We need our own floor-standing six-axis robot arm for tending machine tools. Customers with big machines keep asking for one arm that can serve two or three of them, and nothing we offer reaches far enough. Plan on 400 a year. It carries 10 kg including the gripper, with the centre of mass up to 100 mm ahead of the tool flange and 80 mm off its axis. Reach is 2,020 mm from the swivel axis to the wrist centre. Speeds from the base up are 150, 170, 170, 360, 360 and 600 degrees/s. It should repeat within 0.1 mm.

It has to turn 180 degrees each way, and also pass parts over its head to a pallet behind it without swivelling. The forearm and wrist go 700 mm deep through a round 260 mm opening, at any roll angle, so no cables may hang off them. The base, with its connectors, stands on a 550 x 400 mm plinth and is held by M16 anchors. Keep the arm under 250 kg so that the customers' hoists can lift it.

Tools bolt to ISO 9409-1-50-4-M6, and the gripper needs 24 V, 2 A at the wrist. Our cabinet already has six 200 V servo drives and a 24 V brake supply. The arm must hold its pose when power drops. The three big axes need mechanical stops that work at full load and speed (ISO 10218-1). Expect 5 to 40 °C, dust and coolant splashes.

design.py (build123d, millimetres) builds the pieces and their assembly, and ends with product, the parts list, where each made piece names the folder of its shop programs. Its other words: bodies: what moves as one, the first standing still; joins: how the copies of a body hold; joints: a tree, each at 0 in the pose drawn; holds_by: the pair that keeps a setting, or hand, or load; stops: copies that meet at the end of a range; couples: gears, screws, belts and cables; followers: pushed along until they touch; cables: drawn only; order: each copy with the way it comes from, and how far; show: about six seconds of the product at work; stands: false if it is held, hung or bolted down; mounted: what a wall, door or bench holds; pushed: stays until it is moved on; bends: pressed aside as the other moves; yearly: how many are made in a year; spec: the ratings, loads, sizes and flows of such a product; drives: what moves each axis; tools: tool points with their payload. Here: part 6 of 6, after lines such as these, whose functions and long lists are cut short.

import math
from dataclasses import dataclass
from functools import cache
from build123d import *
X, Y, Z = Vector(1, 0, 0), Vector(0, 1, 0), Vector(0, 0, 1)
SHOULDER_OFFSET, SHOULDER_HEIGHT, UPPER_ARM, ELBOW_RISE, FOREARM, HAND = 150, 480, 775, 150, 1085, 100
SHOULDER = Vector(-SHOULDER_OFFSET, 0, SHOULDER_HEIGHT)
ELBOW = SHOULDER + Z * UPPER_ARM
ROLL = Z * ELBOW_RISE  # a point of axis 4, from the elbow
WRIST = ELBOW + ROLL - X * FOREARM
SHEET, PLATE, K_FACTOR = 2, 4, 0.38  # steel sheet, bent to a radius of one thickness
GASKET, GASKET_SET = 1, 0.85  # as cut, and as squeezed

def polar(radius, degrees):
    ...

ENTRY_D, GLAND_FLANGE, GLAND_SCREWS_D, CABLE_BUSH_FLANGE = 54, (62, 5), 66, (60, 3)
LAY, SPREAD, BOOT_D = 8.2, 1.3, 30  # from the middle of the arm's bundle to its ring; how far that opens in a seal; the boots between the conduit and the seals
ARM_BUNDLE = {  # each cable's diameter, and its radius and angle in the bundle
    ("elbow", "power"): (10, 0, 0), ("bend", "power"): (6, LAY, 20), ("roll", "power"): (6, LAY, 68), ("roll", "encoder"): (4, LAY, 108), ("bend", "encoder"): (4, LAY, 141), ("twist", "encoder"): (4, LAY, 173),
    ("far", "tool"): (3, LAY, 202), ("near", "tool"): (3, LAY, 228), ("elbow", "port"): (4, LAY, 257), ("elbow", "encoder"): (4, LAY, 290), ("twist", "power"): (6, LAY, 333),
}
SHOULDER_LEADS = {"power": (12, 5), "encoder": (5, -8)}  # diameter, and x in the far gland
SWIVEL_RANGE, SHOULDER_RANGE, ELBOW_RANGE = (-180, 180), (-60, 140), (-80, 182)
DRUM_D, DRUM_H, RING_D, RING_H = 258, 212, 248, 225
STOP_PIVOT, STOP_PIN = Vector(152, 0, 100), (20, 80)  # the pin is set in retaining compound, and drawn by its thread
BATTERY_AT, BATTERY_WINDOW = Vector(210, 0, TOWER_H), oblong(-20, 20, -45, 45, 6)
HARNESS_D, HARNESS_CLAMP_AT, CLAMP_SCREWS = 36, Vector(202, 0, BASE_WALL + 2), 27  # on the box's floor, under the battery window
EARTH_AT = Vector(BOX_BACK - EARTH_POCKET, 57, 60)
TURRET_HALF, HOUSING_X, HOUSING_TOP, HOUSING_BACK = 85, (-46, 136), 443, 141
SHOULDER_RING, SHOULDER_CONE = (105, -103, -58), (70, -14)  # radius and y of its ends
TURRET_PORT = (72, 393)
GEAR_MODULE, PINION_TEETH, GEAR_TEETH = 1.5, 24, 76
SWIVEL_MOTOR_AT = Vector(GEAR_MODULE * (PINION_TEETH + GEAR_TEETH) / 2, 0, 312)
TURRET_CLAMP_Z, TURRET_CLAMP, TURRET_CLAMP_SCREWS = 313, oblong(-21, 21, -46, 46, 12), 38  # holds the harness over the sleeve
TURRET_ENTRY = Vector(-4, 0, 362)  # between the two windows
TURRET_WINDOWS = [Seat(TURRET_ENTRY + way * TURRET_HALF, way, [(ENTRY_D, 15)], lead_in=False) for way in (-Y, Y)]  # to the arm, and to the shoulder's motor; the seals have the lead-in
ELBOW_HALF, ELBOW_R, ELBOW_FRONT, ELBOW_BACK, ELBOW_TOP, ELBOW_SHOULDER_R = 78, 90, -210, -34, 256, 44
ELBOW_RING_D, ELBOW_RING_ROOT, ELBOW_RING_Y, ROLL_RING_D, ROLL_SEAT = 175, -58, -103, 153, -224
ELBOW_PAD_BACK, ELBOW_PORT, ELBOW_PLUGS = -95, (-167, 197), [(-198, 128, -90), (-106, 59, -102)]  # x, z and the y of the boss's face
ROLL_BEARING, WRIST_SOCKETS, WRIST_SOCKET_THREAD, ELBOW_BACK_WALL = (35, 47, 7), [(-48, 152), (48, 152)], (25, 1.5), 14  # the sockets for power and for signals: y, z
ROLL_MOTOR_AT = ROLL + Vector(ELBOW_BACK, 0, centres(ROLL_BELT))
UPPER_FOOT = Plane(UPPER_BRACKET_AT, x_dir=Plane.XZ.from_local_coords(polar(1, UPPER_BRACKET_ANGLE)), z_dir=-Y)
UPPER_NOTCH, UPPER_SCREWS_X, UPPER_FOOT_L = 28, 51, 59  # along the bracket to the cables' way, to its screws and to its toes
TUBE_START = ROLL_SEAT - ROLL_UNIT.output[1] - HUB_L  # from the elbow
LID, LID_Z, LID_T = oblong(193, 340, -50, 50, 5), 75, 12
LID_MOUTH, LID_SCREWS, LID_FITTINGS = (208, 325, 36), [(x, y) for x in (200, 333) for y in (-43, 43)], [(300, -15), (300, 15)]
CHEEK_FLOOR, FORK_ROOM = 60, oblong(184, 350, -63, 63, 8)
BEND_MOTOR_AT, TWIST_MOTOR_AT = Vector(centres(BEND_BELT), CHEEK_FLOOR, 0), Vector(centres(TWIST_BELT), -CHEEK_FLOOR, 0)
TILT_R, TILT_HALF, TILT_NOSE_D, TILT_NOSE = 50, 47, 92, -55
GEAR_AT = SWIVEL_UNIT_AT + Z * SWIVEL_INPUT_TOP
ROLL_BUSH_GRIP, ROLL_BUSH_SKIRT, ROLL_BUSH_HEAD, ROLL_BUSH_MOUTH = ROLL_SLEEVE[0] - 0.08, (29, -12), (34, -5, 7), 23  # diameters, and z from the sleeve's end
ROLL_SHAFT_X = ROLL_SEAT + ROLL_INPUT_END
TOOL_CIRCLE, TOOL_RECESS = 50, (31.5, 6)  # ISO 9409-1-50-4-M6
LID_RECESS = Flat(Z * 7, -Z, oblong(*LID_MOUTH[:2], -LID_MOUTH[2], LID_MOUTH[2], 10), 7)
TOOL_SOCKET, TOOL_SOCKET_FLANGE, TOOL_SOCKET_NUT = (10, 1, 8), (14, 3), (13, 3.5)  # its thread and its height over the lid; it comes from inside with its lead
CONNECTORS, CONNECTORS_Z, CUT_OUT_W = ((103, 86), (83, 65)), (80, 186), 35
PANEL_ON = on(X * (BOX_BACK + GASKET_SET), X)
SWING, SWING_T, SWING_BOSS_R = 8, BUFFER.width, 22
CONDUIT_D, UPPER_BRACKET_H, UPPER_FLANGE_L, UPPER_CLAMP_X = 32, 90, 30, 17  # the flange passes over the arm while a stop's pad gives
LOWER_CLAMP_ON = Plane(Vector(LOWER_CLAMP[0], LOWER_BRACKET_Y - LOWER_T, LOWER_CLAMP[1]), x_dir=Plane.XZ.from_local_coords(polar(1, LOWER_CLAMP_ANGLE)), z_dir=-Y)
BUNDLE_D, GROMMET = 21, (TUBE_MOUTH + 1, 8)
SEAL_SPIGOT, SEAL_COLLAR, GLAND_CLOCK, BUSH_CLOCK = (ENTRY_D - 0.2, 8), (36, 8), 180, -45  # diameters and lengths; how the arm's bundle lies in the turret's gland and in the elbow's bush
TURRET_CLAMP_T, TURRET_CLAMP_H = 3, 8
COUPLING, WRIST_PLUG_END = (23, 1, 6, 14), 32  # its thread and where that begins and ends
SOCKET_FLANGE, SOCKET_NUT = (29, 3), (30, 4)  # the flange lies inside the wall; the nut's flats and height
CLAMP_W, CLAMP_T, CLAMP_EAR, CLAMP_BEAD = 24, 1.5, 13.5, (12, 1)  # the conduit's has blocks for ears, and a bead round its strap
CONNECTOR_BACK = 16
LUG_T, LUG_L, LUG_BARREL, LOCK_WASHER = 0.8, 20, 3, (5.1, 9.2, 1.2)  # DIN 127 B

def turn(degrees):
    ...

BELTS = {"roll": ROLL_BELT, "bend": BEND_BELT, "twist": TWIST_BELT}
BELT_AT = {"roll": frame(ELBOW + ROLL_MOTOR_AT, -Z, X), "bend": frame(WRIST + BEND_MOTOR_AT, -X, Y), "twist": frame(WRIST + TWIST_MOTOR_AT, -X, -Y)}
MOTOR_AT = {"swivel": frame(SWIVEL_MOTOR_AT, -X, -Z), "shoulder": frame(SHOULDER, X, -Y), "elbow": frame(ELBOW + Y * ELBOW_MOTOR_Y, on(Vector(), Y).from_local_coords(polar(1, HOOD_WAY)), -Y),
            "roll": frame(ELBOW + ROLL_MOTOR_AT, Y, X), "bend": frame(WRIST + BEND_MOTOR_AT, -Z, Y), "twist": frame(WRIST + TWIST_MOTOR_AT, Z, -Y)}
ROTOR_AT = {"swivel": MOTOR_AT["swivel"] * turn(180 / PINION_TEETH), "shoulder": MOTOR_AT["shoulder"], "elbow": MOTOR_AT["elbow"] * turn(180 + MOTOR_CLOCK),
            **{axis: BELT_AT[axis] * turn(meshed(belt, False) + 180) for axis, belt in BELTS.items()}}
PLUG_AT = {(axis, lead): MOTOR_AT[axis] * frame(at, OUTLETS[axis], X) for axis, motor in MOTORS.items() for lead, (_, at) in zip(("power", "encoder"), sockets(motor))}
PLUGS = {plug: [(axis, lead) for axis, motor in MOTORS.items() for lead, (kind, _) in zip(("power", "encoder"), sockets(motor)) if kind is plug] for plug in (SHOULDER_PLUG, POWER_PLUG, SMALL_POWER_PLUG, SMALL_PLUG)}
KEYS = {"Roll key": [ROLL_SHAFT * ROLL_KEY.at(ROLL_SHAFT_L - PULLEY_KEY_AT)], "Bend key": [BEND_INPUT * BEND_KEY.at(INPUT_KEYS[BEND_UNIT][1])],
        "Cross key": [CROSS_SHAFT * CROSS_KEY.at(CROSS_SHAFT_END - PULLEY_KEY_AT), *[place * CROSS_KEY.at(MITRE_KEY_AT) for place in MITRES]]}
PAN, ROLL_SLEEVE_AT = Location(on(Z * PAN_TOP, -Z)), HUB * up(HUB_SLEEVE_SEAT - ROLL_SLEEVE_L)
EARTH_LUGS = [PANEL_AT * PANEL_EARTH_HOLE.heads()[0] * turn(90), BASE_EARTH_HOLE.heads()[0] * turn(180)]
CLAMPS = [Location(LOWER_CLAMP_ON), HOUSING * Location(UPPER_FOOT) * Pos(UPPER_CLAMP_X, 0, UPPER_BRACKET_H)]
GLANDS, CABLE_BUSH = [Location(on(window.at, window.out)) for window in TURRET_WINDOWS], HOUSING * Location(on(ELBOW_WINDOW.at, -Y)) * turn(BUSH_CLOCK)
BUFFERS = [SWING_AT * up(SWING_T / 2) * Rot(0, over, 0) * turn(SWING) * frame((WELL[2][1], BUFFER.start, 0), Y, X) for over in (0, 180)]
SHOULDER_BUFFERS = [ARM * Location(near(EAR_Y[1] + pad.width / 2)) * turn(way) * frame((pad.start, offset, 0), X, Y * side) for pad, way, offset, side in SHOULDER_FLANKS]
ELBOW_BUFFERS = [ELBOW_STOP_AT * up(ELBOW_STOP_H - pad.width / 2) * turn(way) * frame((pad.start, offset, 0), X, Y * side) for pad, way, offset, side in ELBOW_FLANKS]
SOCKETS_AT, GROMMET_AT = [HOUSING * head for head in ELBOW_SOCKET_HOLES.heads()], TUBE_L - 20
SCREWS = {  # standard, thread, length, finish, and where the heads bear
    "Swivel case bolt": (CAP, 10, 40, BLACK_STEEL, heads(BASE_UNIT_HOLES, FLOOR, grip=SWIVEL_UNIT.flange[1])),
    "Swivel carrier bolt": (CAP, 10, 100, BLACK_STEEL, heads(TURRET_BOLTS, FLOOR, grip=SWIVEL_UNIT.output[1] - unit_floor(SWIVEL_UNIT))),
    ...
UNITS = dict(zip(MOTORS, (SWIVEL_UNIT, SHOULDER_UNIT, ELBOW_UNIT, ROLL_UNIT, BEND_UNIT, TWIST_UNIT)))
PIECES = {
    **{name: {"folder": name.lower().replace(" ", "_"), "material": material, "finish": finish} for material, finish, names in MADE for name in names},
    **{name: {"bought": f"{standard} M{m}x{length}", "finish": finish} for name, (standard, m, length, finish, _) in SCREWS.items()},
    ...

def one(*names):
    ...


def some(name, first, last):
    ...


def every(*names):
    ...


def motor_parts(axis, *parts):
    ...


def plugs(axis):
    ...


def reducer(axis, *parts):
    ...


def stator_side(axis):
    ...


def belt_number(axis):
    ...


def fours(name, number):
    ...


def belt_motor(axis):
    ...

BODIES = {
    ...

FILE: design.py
    "elbow housing": [*one("Elbow housing", "Rear cover", "Rear gasket", "Motor cover", "Motor gasket", "Hand cover", "Hand gasket", "Shaft guard", "Upper bracket", "Collar", "Roll seal", "Roll bearing outer ring", "Elbow O-ring", "Roll O-ring", "Cable bush"),
                      *one("Wrist socket", "Wrist plug", "Wrist signal socket", "Wrist signal plug"), *some("Socket nut", 1, 2), "Main motor O-ring-2", "Grease plug-4", "Conduit clamp-2", "User port-2", "Port cap-2", *some("Clinch nut", 3, 4), *some("Port screw", 3, 4),
                      *reducer("elbow", "case"), *reducer("roll", "case"), *stator_side("elbow"), *belt_motor("roll"), *fours("Main motor bolt", 2), *some("Bracket screw", 3, 4), *some("Clamp screw", 3, 4), *every("Elbow case bolt", "Collar screw", "Rear cover screw", "Motor cover screw", "Hand cover screw")],
    "elbow rotor": [*motor_parts("elbow", "rotor", "key"), *reducer("elbow", "input"), *one("Elbow draw bolt")],
    "roll input": [*one("Roll shaft", "Roll pulley", "Roll key", "Roll bearing inner ring", "Snap ring"), *reducer("roll", "input"), *every("Roll shaft screw"), "Set screw-4"],
    "forearm": [*one("Forearm tube", "Roll hub", "Roll sleeve", "Roll bush", "Grommet", "Wrist fork", "Top lid", "Bottom lid", "Tilt bearing outer ring"), *[f"{name}-{k}" for name in ("Side cover", "Side gasket", "Lid gasket", "Tool socket", "Tool socket nut") for k in (1, 2)], *some("Dowel", 4, 6),
                *reducer("roll", "output"), *reducer("bend", "case"), *belt_motor("bend"), *belt_motor("twist"), *every("Hub screw", "Tube screw", "Wrist bolt", "Bend case screw", "Side cover screw", "Lid screw")],
    "bend input": [*reducer("bend", "input"), *one("Bend pulley", "Bend key"), "Set screw-5"],
    "tilt housing": [*one("Tilt housing", "Trunnion", "Nose ring", "Nose seal", "Cross seal", "Tilt bearing inner ring", "Bearing retainer", "Diamond pin", "Mitre bearing outer ring", "Cross bearing outer ring"), *some("Grease plug", 5, 6), *reducer("bend", "output"), *reducer("twist", "case"), *every("Bend output screw", "Trunnion screw", "Retainer screw", "Nose screw")],
    "cross shaft": [*one("Cross shaft", "Twist pulley", "Mitre gear", "Circlip", "Mitre bearing inner ring", "Cross bearing inner ring"), *some("Cross key", 1, 2), *some("Set screw", 6, 7)],
    "twist input": [*reducer("twist", "input"), "Mitre gear-2", "Cross key-3", "Set screw-8"],
    "flange": [*one("Tool flange", "Small dowel"), *reducer("twist", "output"), *every("Flange screw")],
    **{f"{axis} rotor": [*motor_parts(axis, "rotor", "key"), f"Motor pulley-{belt_number(axis)}", f"Set screw-{belt_number(axis)}"] for axis in BELTS},
}


def hinge(name, fixed_body, moving_body, at, axis, *limits):
    return {"name": name, "type": "hinge", "on": fixed_body, "moves": moving_body, "at": tuple(at), "axis": tuple(axis), **({"range": list(limits)} if limits else {})}


def spinner(body, carrier, at, axis):
    return hinge(body, carrier, body, at, axis)


def geared(follower, axis, sense):
    return {"follows": follower, "drive": axis, "ratio": sense * UNITS[axis].ratio, "between": reducer(axis, "input", "output" if axis != "elbow" else "case"), "unit": True}


def belted(axis, drive):
    return {"follows": f"{axis} rotor", "drive": drive, "between": [f"Motor pulley-{belt_number(axis)}", f"{axis.capitalize()} pulley-1"], "belt": f"{axis.capitalize()} belt-1"}


def drive(axis, rated, peak, speed, **more):
    return {"joint": axis, "by": motor_parts(axis, "stator", "rotor"), "rated": rated, "peak": peak, "speed": speed, "brake": True, **more}


def put(copies, way, travel):
    return [{"put": copies, "from": tuple(way), "travel": travel}]


def way_of(place):
    return Plane(place).z_dir


def screw_in(*copies):
    """One step for each run of screws that come the same way."""
    steps = []
    for copy in copies:
        name, number = copy.rsplit("-", 1)
        way = tuple(round(v, 4) for v in way_of(SCREWS[name][4][int(number) - 1]))
        if not steps or steps[-1]["from"] != way:
            steps += put([], way, SCREWS[name][2] + 20)
        steps[-1]["put"].append(copy)
    return steps


def key_in(name, number=1):
    return put([f"{name}-{number}"], way_of(KEYS[name][number - 1]), 10)


def group(name, first, steps, way, travel):
    return [{"group": name, "steps": [{"put": first}, *steps]}, *put([f"@{name}"], way, travel)]


def motor_group(axis, steps, way, travel):
    """The motor with its key, and what goes on it at the bench."""
    key = put(motor_parts(axis, "key"), Plane(ROTOR_AT[axis]).x_dir, 10)
    return group(f"{axis} motor", motor_parts(axis, "frame", "stator", "rotor", "brake", "encoder"), key + steps, way, travel)


def plug_in(axis):
    return [step for plug in plugs(axis) for step in put([plug], Plane(MOTOR_AT[axis]).x_dir, 10)]


def belt_drive(axis, key, to_opening):
    """The belt is hung on the motor's pulley and slides on with it. The motor is then pulled back in its slots."""
    k, out, name = belt_number(axis), way_of(BELT_AT[axis]), axis.capitalize()
    bench = [*put([f"Motor plate-{k}"], out, 35), *screw_in(*fours("Small motor screw", k))]
    lift = Plane(MOTOR_AT[axis]).x_dir
    leads = [{"put": [plug], "path": [tuple(lift * 17), to_opening, tuple(lift * 45)]} for plug in plugs(axis)]
    return [*motor_group(axis, bench, out, 140), *leads, *key_in(key), *put([f"{name} pulley-1"], out, 25), *screw_in(f"Set screw-{k + 3}"),
            *group(f"{axis} belt", [f"Motor pulley-{k}"], [{"put": [f"{name} belt-1"], "in_place": "wound"}], out, 25), *screw_in(f"Set screw-{k}"), *screw_in(*fours("Plate screw", k))]


def pad(copies, places):
    return [step for copy, place in zip(copies, places) for step in put([copy], way_of(place), 10)]


def bearing(name):
    return [f"{name} bearing {ring} ring-1" for ring in ("inner", "outer")]


SWIVEL_STEPS = [
    {"put": one("Base")}, *put(one("Swivel seal"), -Z, 230),
    *group("swing stop", one("Swing stop"), pad(some("Buffer", 1, 2), BUFFERS), Z, 140), *put(one("Stop pin"), X, 85), *put(some("Well flap", 1, 2), Z, 60),
    *group("swivel reducer", reducer("swivel"), [*put(one("Swivel O-ring"), Z, 90), *put(one("Dowel"), Z, 20), *put(one("Centre gear"), Z, 20), *screw_in(*every("Gear screw")), *put(bearing("Gear"), Z, 15)], -Z, 310),
    *screw_in(*every("Swivel case bolt")),
    *group("turret", one("Turret"), [*put(one("Seal ring"), -Z, 25), *put(one("Dog dowel"), -Z, 20), *put(one("Stop dog"), -Z, 20), *screw_in(*every("Dog screw")), *put(some("Grease plug", 2, 3), Z, 15)], Z, 110),
    *screw_in(*every("Swivel carrier bolt")), *put(one("Swivel sleeve"), -Z, 320),
    *group("grease pan", one("Grease pan"), [*put(one("Swivel bush"), Z, 45), *put(one("Sleeve seal"), Z, 30), *put(one("Pan gasket"), Z, 10)], -Z, 145), *screw_in(*every("Pan screw")),
    *put(one("Grease extension"), Y, 60), *put(one("Grease plug"), Y, 15), *put(one("Turret clamp"), Z, 135), *screw_in(*every("Turret clamp screw")),
    *motor_group("swivel", [*put(one("Main motor O-ring"), -Z, 50), *put(one("Pinion"), -Z, 45), *put(one("End washer"), -Z, 5), *screw_in("Pinion screw-1")], Z, 200),
    *screw_in(*fours("Main motor bolt", 1)), *plug_in("swivel"),
]
STOP_STEPS = [
    *put(one("Shoulder stop"), Y, 15), *screw_in(*every("Shoulder stop screw")), *pad(one("Forward buffer", "Shoulder buffer"), SHOULDER_BUFFERS),
    *put(one("Elbow stop"), Y, 15), *screw_in(*every("Elbow stop screw")), *pad(some("Elbow buffer", 1, 2), ELBOW_BUFFERS),
]
SHOULDER_STEPS = [
    *group("shoulder reducer", reducer("shoulder"), [*put(one("Shoulder O-ring"), Y, 75), *put(["Dowel-2"], -Y, 15)], -Y, 110), *screw_in(*every("Shoulder case bolt")),
    *motor_group("shoulder", put(one("Shoulder motor O-ring"), -Y, 60), Y, 70), *screw_in(*every("Shoulder motor bolt")), *screw_in("Shoulder draw bolt-1"), *plug_in("shoulder"),
    *put(one("Gland"), Y, 15), *put(one("Harness gland"), -Y, 15), *screw_in(*every("Gland screw")), *put(one("User port"), -Y, 15), *put(one("Port cap"), -Y, 15), *screw_in(*some("Port screw", 1, 2)),
    *group("upper arm", one("Upper arm"), STOP_STEPS, -Y, 45), *put(one("Shoulder bolt ring"), -Y, 35), *screw_in(*every("Shoulder output bolt")),
]
ELBOW_STEPS = [
    *group("elbow reducer", reducer("elbow"), [*put(one("Elbow O-ring"), Y, 55), *put(["Dowel-3"], -Y, 15)], -Y, 85), *screw_in(*every("Elbow case bolt")),
    *motor_group("elbow", put(["Main motor O-ring-2"], -Y, 50), Y, 150), *screw_in(*fours("Main motor bolt", 2)), *screw_in("Elbow draw bolt-1"), *plug_in("elbow"),
    *[{"put": one(name), "path": [(-70, 0, 0), (0, 150, 0)]} for name in ("Wrist socket", "Wrist signal socket")], *put(some("Socket nut", 1, 2), X, 20), *put(one("Shaft guard"), -X, 190),
    *group("roll reducer", reducer("roll"), [*put(one("Roll O-ring"), X, 50), *put(["Dowel-4"], -X, 15), *put(one("Roll shaft"), X, 10), *screw_in(*every("Roll shaft screw"))], -X, 230),
    *group("collar", one("Collar"), put(one("Roll seal"), -X, 15), -X, 45), *screw_in(*every("Collar screw")), *put(bearing("Roll"), X, 45), *put(one("Snap ring"), X, 35), *belt_drive("roll", "Roll key", (0, 0, -20)),
    *group("hub", one("Roll hub"), [*put(one("Roll sleeve"), X, 30), *put(["Dowel-5"], -X, 15)], -X, 270), *screw_in(*every("Hub screw")), *put(one("Roll bush"), X, 15),
    *put(one("Cable bush"), -Y, 15), *put(["User port-2"], -Y, 15), *put(["Port cap-2"], -Y, 15), *screw_in(*some("Port screw", 3, 4)), *put(["Grease plug-4"], X, 15),
]
CROSS_STEPS = [
    *put(bearing("Mitre"), Y, 15), *put(one("Cross shaft"), Y, 70), *put(one("Cross seal"), -Y, 45), *put(bearing("Cross"), -Y, 40), *put(one("Circlip"), -Y, 30),
    *key_in("Cross key", 2), *put(one("Mitre gear"), Y, 20), *screw_in("Set screw-7"),
]
WRIST_STEPS = [
    *put(["Dowel-6"], X, 15), *group("tilt housing", one("Tilt housing"), [*put(one("Diamond pin"), Y, 10), *put(["Grease plug-5"], Z, 15), *put(["Grease plug-6"], -Z, 15)], -X, 130),
    *put(reducer("bend"), Y, 45), *screw_in(*every("Bend case screw")), *screw_in(*every("Bend output screw")),
    *group("trunnion", one("Trunnion"), CROSS_STEPS, -Y, 75), *screw_in(*every("Trunnion screw")), *put(bearing("Tilt"), -Y, 45), *put(one("Bearing retainer"), -Y, 35), *screw_in(*every("Retainer screw")),
    *group("twist reducer", reducer("twist"), [*put(one("Small dowel"), -X, 10), *key_in("Cross key", 3), *put(["Mitre gear-2"], X, 20), *screw_in("Set screw-8")], -X, 65),
    *group("nose ring", one("Nose ring"), put(one("Nose seal"), -X, 15), -X, 30), *screw_in(*every("Nose screw")), *put(one("Tool flange"), -X, 20), *screw_in(*every("Flange screw")),
    *belt_drive("bend", "Bend key", (25, 15, 0)), *belt_drive("twist", "Cross key", (-25, -15, 0)),
]
CLOSING_STEPS = [
    *put(some("Access plug", 1, 2), -Y, 15), *put(one("Shoulder cap gasket", "Elbow cap gasket"), -Y, 10), *put(one("Shoulder cap", "Elbow cap"), -Y, 10), *screw_in(*every("Cap screw")),
    *group("lower bracket", one("Lower bracket"), put(some("Clinch nut", 1, 2), Y, 5), -Y, 40), *group("upper bracket", one("Upper bracket"), put(some("Clinch nut", 3, 4), Y, 5), -Y, 20), *screw_in(*every("Bracket screw")),
    {"put": one("Harness clamp"), "path": [(0, 0, 10), (12, 0, 0), (0, 0, 15), (100, 0, 0)]}, *put(some("Conduit clamp", 1, 2), -Y, 20), *screw_in(*every("Clamp screw")), *put(one("Guard"), -Y, 20), *screw_in(*every("Guard screw")),
    *[{"put": one(name), "path": [(0, 0, 42), (200, 0, 0)]} for name in ("Turret gasket", "Turret cover")], *screw_in(*every("Turret cover screw")), *put(one("Tie bracket"), X, 65), *screw_in(*every("Tie bracket screw")),
    *put(one("Hand gasket"), Y, 10), *put(one("Hand cover"), Y, 10), *screw_in(*every("Hand cover screw")),
    *put(one("Wrist plug", "Wrist signal plug"), X, 12), *put(one("Rear gasket"), X, 50), *put(one("Rear cover"), X, 50), *screw_in(*every("Rear cover screw")), *put(one("Motor gasket"), Y, 75), *put(one("Motor cover"), Y, 75), *screw_in(*every("Motor cover screw")),
    *[step for k, way in ((1, Y), (2, -Y)) for name in ("Side gasket", "Side cover") for step in put([f"{name}-{k}"], way, 20)], *screw_in(*every("Side cover screw")),
    *put(["Lid gasket-1"], Z, 10), *group("top lid", one("Top lid"), [*put(some("Tool socket", 1, 2), -Z, 20), *put(some("Tool socket nut", 1, 2), Z, 12)], Z, 15), *put(["Lid gasket-2"], -Z, 10), *put(one("Bottom lid"), -Z, 15), *screw_in(*every("Lid screw")),
    *put(["Earth lug-2"], X, 10), *put(["Lock washer-2"], X, 10), *screw_in("Base earth screw-1"), *put(one("Panel gasket"), X, 10), *put(one("Battery gasket"), Z, 10),
    *group("panel", one("Connector panel"), [*put(one("Power connector", "Signal connector"), X, 25), *screw_in(*every("Connector screw")), *put(one("Earth lug"), -X, 10), *put(one("Lock washer"), -X, 10), *screw_in("Earth screw-1")], X, 25), *screw_in(*every("Panel screw")),
    *screw_in(*every("Harness clamp screw")),
    *group("battery", one("Battery cover"), [*put(some("Standoff", 1, 4), Z, 15), *put(one("Battery board"), -Z, 10), *screw_in(*every("Board screw"))], Z, 35), *screw_in(*every("Battery cover screw")),
    *put(one("Bottom gasket"), -Z, 10), *put(one("Bottom cover"), -Z, 10), *screw_in(*every("Bottom cover screw")),
]
PRESSED = [("Swivel seal-1", "Base-1"), ("Roll seal-1", "Collar-1"), ("Nose seal-1", "Nose ring-1"), ("Sleeve seal-1", "Grease pan-1"), ("Cross seal-1", "Trunnion-1"), ("Grommet-1", "Forearm tube-1"),
           ("Seal ring-1", "Turret-1"), ("Dog dowel-1", "Turret-1"), ("Swivel bush-1", "Grease pan-1"), ("Roll bush-1", "Roll sleeve-1"), *zip(some("Clinch nut", 1, 4), one("Lower bracket", "Lower bracket", "Upper bracket", "Upper bracket")), *[(copy, "Battery cover-1") for copy in some("Standoff", 1, 4)],
           ("Gear bearing inner ring-1", "Centre gear-1"), ("Roll bearing inner ring-1", "Roll shaft-1"), ("Tilt bearing inner ring-1", "Trunnion-1"), *[pair for name in ("Mitre", "Cross") for pair in zip(bearing(name), one("Cross shaft", "Trunnion"))],
           *zip(some("Dowel", 1, 6), [*[reducer(axis, "output")[0] for axis in ("swivel", "shoulder", "elbow", "roll")], *one("Roll hub", "Wrist fork")]), *zip(one("Diamond pin", "Small dowel"), [*one("Tilt housing"), *reducer("twist", "output")])]
GLUED = [one("Swivel sleeve", "Turret"), one("Roll sleeve", "Roll hub"), one("Shaft guard", "Elbow housing"), one("Stop pin", "Base"),
         *[(copy, f"{stop}-1") for name, stop in (("Buffer", "Swing stop"), ("Elbow buffer", "Elbow stop")) for copy in some(name, 1, 2)], one("Forward buffer", "Shoulder stop"), one("Shoulder buffer", "Shoulder stop"),
         *[(copy, "Base-1") for copy in some("Well flap", 1, 2)]]


def station(body, origin, point, heading):
    return body, origin + Vector(point), Vector(heading).normalized()


def stations(body, origin, *rows):
    return [station(body, origin, row[:3], row[3]) for row in rows]


def in_bundle(way, radius, degrees, side=Y):
    """The same way for a cable that lies that far off the bundle's middle."""
    moved, last = [], way[0][2]
    for body, point, heading in way:
        side = side - (heading + last) * side.dot(heading) / (1 + heading.dot(last))
        a, b = polar(radius, degrees)
        moved.append((body, point + side * a + heading.cross(side) * b, heading))
        last = heading
    return moved


def through_seal(body, place, heights, way, radius, degrees):
    """Through the cable's own hole in a seal, from one height to the other, and on along that way."""
    plane, sense = Plane(place), math.copysign(1, heights[1] - heights[0])
    ends = [(body, plane.from_local_coords(Z * z), plane.z_dir * sense) for z in heights]
    return in_bundle(ends, SPREAD * radius, degrees, plane.x_dir) + in_bundle(ends[1:] + way, radius, degrees, plane.x_dir)[1:]


def into_plug(body, axis, lead):
    _, _, length, across, outlet = next(plug for plug in PLUGS if (axis, lead) in PLUGS[plug])
    plug = Plane(PLUG_AT[axis, lead])
    return [(body, plug.from_local_coords((outlet, 0, length + across / 2 + 0.5)), -plug.x_dir)]


def cable(d, way, finish="black rubber"):
    return {"d": d, "finish": finish, "through": [[body, tuple(point), tuple(heading)] for body, point, heading in way]}


def along(clamp, body, distance, sense=1):
    """On the conduit's axis at a clamp."""
    plane = Plane(clamp)
    return [(body, plane.from_local_coords((distance, 0, CONDUIT_D / 2)), plane.x_dir * sense)]


def over_foot(u, height, degrees):
    """A station of the upper boot. It heads down to the upper bracket's foot, turned that far toward the toes."""
    down, ahead = polar(1, degrees)
    return station("elbow housing", ELBOW, UPPER_FOOT.from_local_coords((u, 0, height)), UPPER_FOOT.x_dir * ahead + Y * down)


def up_the_sleeve(lead, radius, degrees):
    return in_bundle(FROM[lead == "power"], radius, degrees + LOOP_CLOCK)


def up_the_arm(lead, inside=()):
    """A cable of the arm's bundle, from the base into the elbow housing, and on with the bundle there."""
    _, radius, degrees = ARM_BUNDLE[lead]
    return [*in_bundle(up_the_sleeve(lead[1], *ARM_LAY) + TO_GLAND, radius, degrees + LOOP_CLOCK + GLAND_CLOCK - 90), *through_seal("turret", GLANDS[0] * turn(GLAND_CLOCK), GLAND_ENDS, UP_THE_CONDUIT, radius, degrees),
            *through_seal("elbow housing", CABLE_BUSH, BUSH_ENDS, list(inside), radius, degrees)]


def to_wrist(lead, end):
    """Two cables: one up to its wrist socket, and one on from the plug there."""
    (d, _, degrees), power = ARM_BUNDLE[lead], lead[1] == "power"
    y, z = WRIST_SOCKETS[not power]
    socket = stations("elbow housing", ELBOW + Vector(ELBOW_BACK - ELBOW_BACK_WALL - SOCKET_FLANGE[1], y, z), (-8, 0, 0, X), (0, 0, 0, X))
    bend = stations("elbow housing", ELBOW, (ELBOW_BACK + WRIST_PLUG_END, y, z, X), (BUSH_X, y, z, X), (BUSH_X + abs(y) / 2, y / 2, z - 1, (0, -y, 0)), (BUSH_X, 0, ELBOW_RISE, -X))
    return [cable(d, up_the_arm(lead, TO_SOCKET[power] + socket)), cable(d, in_bundle(bend + THROUGH_FOREARM, WRIST_LAY, degrees) + end)]


def earth_wire(lug, y, z, *rows):
    lug = Plane(lug)
    return cable(4, [*stations("base", Vector(INSERT_X, 0, z), (0, y, 0, -X), *rows), ("base", lug.from_local_coords((LUG_L, 0, LUG_BARREL)), -lug.x_dir)], "#7ab51d rubber")


ORIGIN, INSERT_X, CONDUIT_Y = Vector(), PANEL_ON.origin.X + PLATE - CONNECTOR_BACK, LOWER_CLAMP_ON.origin.Y - CONDUIT_D / 2
WRIST_LAY, OUTER_LAY, ARM_LAY, LOOP_CLOCK = 7.6, 15.5, (6.7, 180), 100  # the ring of the wrist's bundle; in the sleeve, the thin cables and the arm's bundle; how the harness lies in its clamp
BUSH_X = (ROLL_SLEEVE_AT.position - ELBOW).X + ROLL_BUSH_HEAD[2]
GLAND_ENDS, BUSH_ENDS = (-SEAL_SPIGOT[1], GLAND_FLANGE[1] + SEAL_COLLAR[1]), (SEAL_COLLAR[1], -CABLE_BUSH_FLANGE[1] - SEAL_SPIGOT[1])
# From its clamp the harness passes under the well, lies in one slack turn round the drum's floor, and rises through the sleeve to the turret's clamp. Its 0.9 m share the swivel's turn: 200 degrees a metre, in cable that is made for 360.
SLACK_TURN = stations("base", ORIGIN, (135, 13, 44, (-1, 0.45, 0)), (60, 70, 34, (-1, 0.8, -0.2)), (0, 92, 26, -X), (-92, 0, 26, -Y), (-10, -92, 26, X), (40, -42, 31, (-0.1, 1, 0.25)), (0, 0, 84, Z))
UP_THE_SLEEVE = [*stations("base", HARNESS_CLAMP_AT + Z * HARNESS_D / 2, (CLAMP_W / 2, 0, 0, -X), (-CLAMP_W / 2, 0, 0, -X)), *SLACK_TURN, *stations("turret", ORIGIN, (0, 0, TURRET_CLAMP_Z + TURRET_CLAMP_H, Z))]
FROM = [stations("base", ORIGIN, (INSERT_X, 0, CONNECTORS_Z[1], -X), (INSERT_X - 26, 0, CONNECTORS_Z[1] - 26, -Z), (INSERT_X - 26, 0, 62, -Z)) + UP_THE_SLEEVE,  # signals, and power
        stations("base", ORIGIN, (INSERT_X, 0, CONNECTORS_Z[0] - 24, -X), (241.5, 0, 45, (-1, 0, -0.83))) + UP_THE_SLEEVE]
TO_GLAND = stations("turret", TURRET_ENTRY, (0, -48, 0, -Y))
CUFF = [*along(CLAMPS[0], "turret", CLAMP_W / 2), *stations("turret", ORIGIN, (-118, CONDUIT_Y, 466, (-0.5, 0, 0.85)))]  # stiffens the conduit where it leaves its lower clamp
UP_THE_ARM = stations("upper arm", SHOULDER, (-4, CONDUIT_Y, 70, (-0.1, 0, 1)), (0, CONDUIT_Y, 460, Z), (56, CONDUIT_Y - 18, 695, (0.03, -0.03, 1)))
CLAMPED = [*CUFF, *UP_THE_ARM, *along(CLAMPS[1], "elbow housing", CLAMP_W / 2, -1)]
LOWER_BOOT = [*stations("turret", ORIGIN, (TURRET_ENTRY.X - 4, -146, 349, (-0.35, -1, -0.25)), (-36, -181, 343, (-0.9, -0.4, 0))), *along(CLAMPS[0], "turret", -CLAMP_W / 2)]
UPPER_BOOT = [over_foot(3, UPPER_BRACKET_H + CONDUIT_D / 2, -90), over_foot(-27, 76, 0), over_foot(0.5, 42, 78)]
CONDUIT = [LOWER_BOOT[-1], *CLAMPED, UPPER_BOOT[0], over_foot(-9.5, 103.3, -65)]
UP_THE_CONDUIT = LOWER_BOOT + CLAMPED + UPPER_BOOT
UNDER_GUARD = stations("elbow housing", ELBOW, (-130, 0, 112, Y))
TO_SOCKET = [UNDER_GUARD + stations("elbow housing", ELBOW, (-104, 42, 130, (0.8, 0.4, 0.6))), stations("elbow housing", ELBOW, (-102, -42, 126, (0.8, 0.1, 0.7)))]
THROUGH_FOREARM = stations("forearm", ELBOW + ROLL, (-290, 0, 0, -X), (TUBE_START - GROMMET_AT - GROMMET[1], 0, 0, -X))
GLAND_WAYS = {lead: stations("turret", TURRET_WINDOWS[1].at + X * x, *[(0, y, 0, Y) for y in GLAND_ENDS]) for lead, (_, x) in SHOULDER_LEADS.items()}
TURRET_BRANCHES = {  # diameter, place in the sleeve, and its own last points
    ("swivel", "power"): (10, 12.9, -35, []),
    ("swivel", "encoder"): (4, OUTER_LAY, -72, stations("turret", ORIGIN, (16, 19, 395, Z))),
    ("shoulder", "power"): (SHOULDER_LEADS["power"][0], 11.9, 25, stations("turret", TURRET_ENTRY, (5, 52, 0, Y)) + GLAND_WAYS["power"] + stations("turret", ORIGIN, (-34, 141, 381, (-0.85, 0.25, 0.55)))),
    ("shoulder", "encoder"): (SHOULDER_LEADS["encoder"][0], OUTER_LAY, 65, GLAND_WAYS["encoder"] + stations("turret", ORIGIN, (-50, 165, 368, (-0.5, 0.7, 0.45)))),
}
ELBOW_BRANCHES = {  # the stretch that it shares, and its own last points
    ("elbow", "power"): ([], []),
    ("elbow", "encoder"): ([], stations("elbow housing", ELBOW, (-60, 55, 13, Y))),
    ("roll", "power"): (UNDER_GUARD, stations("elbow housing", ELBOW, (-130, 39, 150, Z))),
    ("roll", "encoder"): (UNDER_GUARD, stations("elbow housing", ELBOW, (-148, 38, 150, Z))),
}
WRIST_BRANCHES = {  # its own last points
    ("bend", "power"): stations("forearm", WRIST, (322, 22, -39, -X), (236, 24, -39, -X)),
    ("bend", "encoder"): stations("forearm", WRIST, (322, -6, -38.5, -X), (248, -6, -38.5, -X)),
    ("twist", "power"): stations("forearm", WRIST, (322, -24, 39, -X)),
    ("twist", "encoder"): stations("forearm", WRIST, (326, 3, 38.5, -X)),
}
# The battery's lead and the base's earth wire each hang in a loop, so that the board lifts out and the panel comes off with them connected
BATTERY_LOOP = [(BATTERY_AT.X, -44, 170, -Z), (BATTERY_AT.X + 16, -44, 154, X), (BATTERY_AT.X + 32, -44, 170, Z)]
EARTH_LOOP = [(-14, -28, 0, -Y), (-14, -44, 18, Z), (-10, -26, 40, Y), (-10, 8, 40, Y), (-26, 40, 20, (-0.3, 0.3, -1)), (-24, 24, -8, (0.6, -0.6, -0.5))]
# Rails, all from the controller's cabinet, which is left out:
# - Six servo drives give 200 V, three-phase, through the power connector. Steady and peak, for 3 s: 14 and 39 A to the shoulder, 9 and 24 A each to the swivel and the elbow, 2.7 and 8 A to the roll, 1.6 and 5 A each to the bend and the twist.
#   Each drive has its breaker, and reads its motor's thermal protector over the encoder's line.
# - Six brake outputs give 24 V, 0.9 A at most, on two more cores of each power cable. The stop circuit cuts both the drives and the brakes, which spring on.
# - The drives give each encoder 5 V, 0.1 A and its serial line through the signal connector. The battery board adds 3.6 V there, from two fused cells, which keeps the turn counts.
# - The user's 24 V, 2 A lines run from the signal connector to the two ports and the two tool sockets.
# - The base and its panel each have an earth wire and screw. The earth core of each motor's cable earths the link that the motor is bolted to.
# The power cables have four cores with ETFE insulation: 4 mm2 to the shoulder, 2.5 mm2 to the swivel and the elbow, and 0.75 mm2 to the others. Six in one sleeve at 40 degrees C, they may carry 18, 13.5 and 6 A (IEC 60204-1, B2, at 90 degrees C).
# The wrist's cables pass through the roll belt's loop, so they part at two plugs under the rear cover, one for power and one for signals, and the belt comes off over those.
# The harness is made and tested on the bench, and no contact is opened to fit it. It is laid from the turret: the connectors' modules, 34 x 15, go down the sleeve, and the plugs, 46 across at most, pass the windows one by one.
# The wrist's part is laid from the fork, and its two inserts, 17 across, go back through the roll sleeve. Modules and inserts clip into their housings; the glands, bushes and clamps are split.
# The conduit is slit and closes on itself. A lace-up boot carries it on from each clamp into the collar of the seal, so no lead lies bare
CABLES = [
    cable(CONDUIT_D, CONDUIT, "#3f4d4d rubber"), cable(CONDUIT_D + 2, CUFF, "#3f4d4d rubber"),
    cable(BOOT_D, stations("turret", TURRET_WINDOWS[0].at, (0, -GLAND_FLANGE[1], 0, -Y), (0, -GLAND_ENDS[1], 0, -Y)) + LOWER_BOOT), cable(BOOT_D, [*UPPER_BOOT, over_foot(UPPER_NOTCH, SEAL_COLLAR[1], 0), over_foot(UPPER_NOTCH, 0, 0)]),
    *[cable(d, up_the_sleeve(lead[1], radius, degrees) + own + into_plug("turret", *lead)) for lead, (d, radius, degrees, own) in TURRET_BRANCHES.items()],
    *[cable(ARM_BUNDLE[lead][0], up_the_arm(lead, shared) + own + into_plug("elbow housing", *lead)) for lead, (shared, own) in ELBOW_BRANCHES.items()],
    *[part for lead, own in WRIST_BRANCHES.items() for part in to_wrist(lead, own + into_plug("forearm", *lead))],
    cable(4, up_the_sleeve("port", OUTER_LAY, 88) + stations("turret", ORIGIN, (-20, -4, 366, Z), (-10, -38, TURRET_PORT[1], (0.3, -1, 0)), (28, -62, TURRET_PORT[1], X), (TURRET_PORT[0] - 15, -61, TURRET_PORT[1], X), (TURRET_PORT[0], 9 - TURRET_HALF, TURRET_PORT[1], -Y))),
    cable(4, up_the_arm(("elbow", "port")) + stations("elbow housing", ELBOW, (ELBOW_PORT[0], -50, ELBOW_PORT[1] - 19, Z), (ELBOW_PORT[0], 9 - ELBOW_HALF, ELBOW_PORT[1], -Y))),
    *[part for (x, y), side in zip(LID_FITTINGS, ("near", "far")) for part in to_wrist((side, "tool"), stations("forearm", WRIST, (330, y, 46, (-1, 0, 0.4)), (x, y, LID_Z + GASKET_SET + LID_RECESS.rise - TOOL_SOCKET_FLANGE[1], Z)))],
    cable(4, stations("base", ORIGIN, (BATTERY_AT.X, -36, 255 + GASKET_SET, -Z), *BATTERY_LOOP, (INSERT_X, -10, CONNECTORS_Z[1] + 20, X))),
    earth_wire(EARTH_LUGS[0], 12, 82, (-15, 26, -10, (0, 1, -0.6)), (-3, 38, -16, X), (9, 38, -3, Z)),
    earth_wire(EARTH_LUGS[1], -14, EARTH_AT.Z + 16, *EARTH_LOOP),
]

product = {
    "name": "Six-axis industrial robot arm",
    "yearly": 400,
    "pieces": PIECES,
    "bodies": BODIES,
    "joins": [[*pair, "press"] for pair in PRESSED] + [[*pair, "glue"] for pair in GLUED],

    "joints": [
        hinge("swivel", "base", "turret", Z * RING_H, Z, *SWIVEL_RANGE),
        hinge("shoulder", "turret", "upper arm", SHOULDER + Y * SHOULDER_RING[1], -Y, *SHOULDER_RANGE),
        hinge("elbow", "upper arm", "elbow housing", ELBOW + Y * ELBOW_RING_Y, Y, *ELBOW_RANGE),
        hinge("roll", "elbow housing", "forearm", ELBOW + ROLL + X * ROLL_SEAT, -X, -180, 180),
        hinge("bend", "forearm", "tilt housing", WRIST, Y, -139, 139),
        hinge("twist", "tilt housing", "flange", WRIST + X * TILT_NOSE, -X, -360, 360),
        {**hinge("swing stop", "base", "swing stop", STOP_PIVOT, X, -SWING, SWING), "holds_by": one("Well flap", "Swing stop")},
        spinner("swivel input", "turret", GEAR_AT, Z), spinner("swivel rotor", "turret", SWIVEL_MOTOR_AT, Z),
        spinner("shoulder rotor", "turret", SHOULDER, -Y), spinner("elbow rotor", "elbow housing", ELBOW, Y),
        spinner("roll input", "elbow housing", ELBOW + ROLL + X * ROLL_SHAFT_X, -X), spinner("roll rotor", "elbow housing", ELBOW + ROLL_MOTOR_AT, -X),
        spinner("bend input", "forearm", WRIST + Y * CHEEK_FLOOR, Y), spinner("bend rotor", "forearm", WRIST + BEND_MOTOR_AT, Y),
        spinner("twist input", "tilt housing", WRIST + X * TILT_NOSE, -X), spinner("cross shaft", "tilt housing", WRIST - Y * TILT_HALF, -Y), spinner("twist rotor", "forearm", WRIST + TWIST_MOTOR_AT, -Y),
    ],
    "stops": [{"joint": "swing stop", "at": at, "between": [buffer, "Base-1"]} for at, buffer in zip((-SWING, SWING), some("Buffer", 1, 2))],
    "followers": [{"joint": "swing stop", "between": one("Swing stop", "Stop dog"), "pushed": True}],
    "bends": [[flap, "Swing stop-1"] for flap in some("Well flap", 1, 2)],
    "couples": [
        geared("swivel input", "swivel", 1), {"follows": "swivel rotor", "drive": "swivel input", "ratio": -GEAR_TEETH / PINION_TEETH, "between": one("Pinion", "Centre gear")},
        geared("shoulder rotor", "shoulder", 1), geared("elbow rotor", "elbow", -1),
        geared("roll input", "roll", -1), belted("roll", "roll input"), geared("bend input", "bend", -1), belted("bend", "bend input"),
        geared("twist input", "twist", -1), {"follows": "cross shaft", "drive": "twist input", "ratio": -1, "between": some("Mitre gear", 1, 2)},
        belted("twist", "cross shaft"),
    ],
    # Each rating is the reducer's, or less where the motor gives less: at 0.85 through a cycloidal unit, 0.7 through a belt and a strain wave unit.
    "drives": [drive("swivel", 700, 1850, 150), drive("shoulder", 950, 2500, 170), drive("elbow", 412, 1029, 170), drive("roll", 70, 200, 360), drive("bend", 27, 69, 360), drive("twist", 16, 34, 600, **{"with": "bend"})],
    "cables": CABLES,
    "tools": [{"on": "Tool flange-1", "at": tuple(WRIST - X * HAND), "payload_kg": 10}],
    "order": [
        *SWIVEL_STEPS, *SHOULDER_STEPS, *group("elbow", one("Elbow housing"), ELBOW_STEPS, Y, 45), *put(one("Elbow bolt ring"), -Y, 35), *screw_in(*every("Elbow output bolt")),
        *put(one("Forearm tube"), -X, 15), *screw_in(*every("Tube screw")), *put(one("Grommet"), -X, 30), *group("wrist", one("Wrist fork"), WRIST_STEPS, -X, 15), *screw_in(*every("Wrist bolt")), *CLOSING_STEPS,
    ],
    "show": [
        {"move": {"swivel": 50, "shoulder": 40, "elbow": -20, "bend": -30}, "seconds": 1.3},
        {"move": {"shoulder": 55, "elbow": -12, "bend": -23, "twist": 180}, "seconds": 0.8},
        {"move": {"swivel": 0, "shoulder": -15, "elbow": 10, "roll": 90, "bend": 60}, "seconds": 1.3},
        {"move": {"swivel": -70, "shoulder": 30, "elbow": 0, "roll": -100, "bend": 90, "twist": -200}, "seconds": 1.5},
        {"move": {"swivel": 0, "shoulder": 0, "elbow": 0, "roll": 0, "bend": 0, "twist": 0}, "seconds": 1.3},
    ],
    "spec": {"grams": 225000, "volts": 200, "mates": [["Tool flange-1", f"PCD {TOOL_CIRCLE}"]]},
    "stands": False,
    "mounted": one("Base"),
}
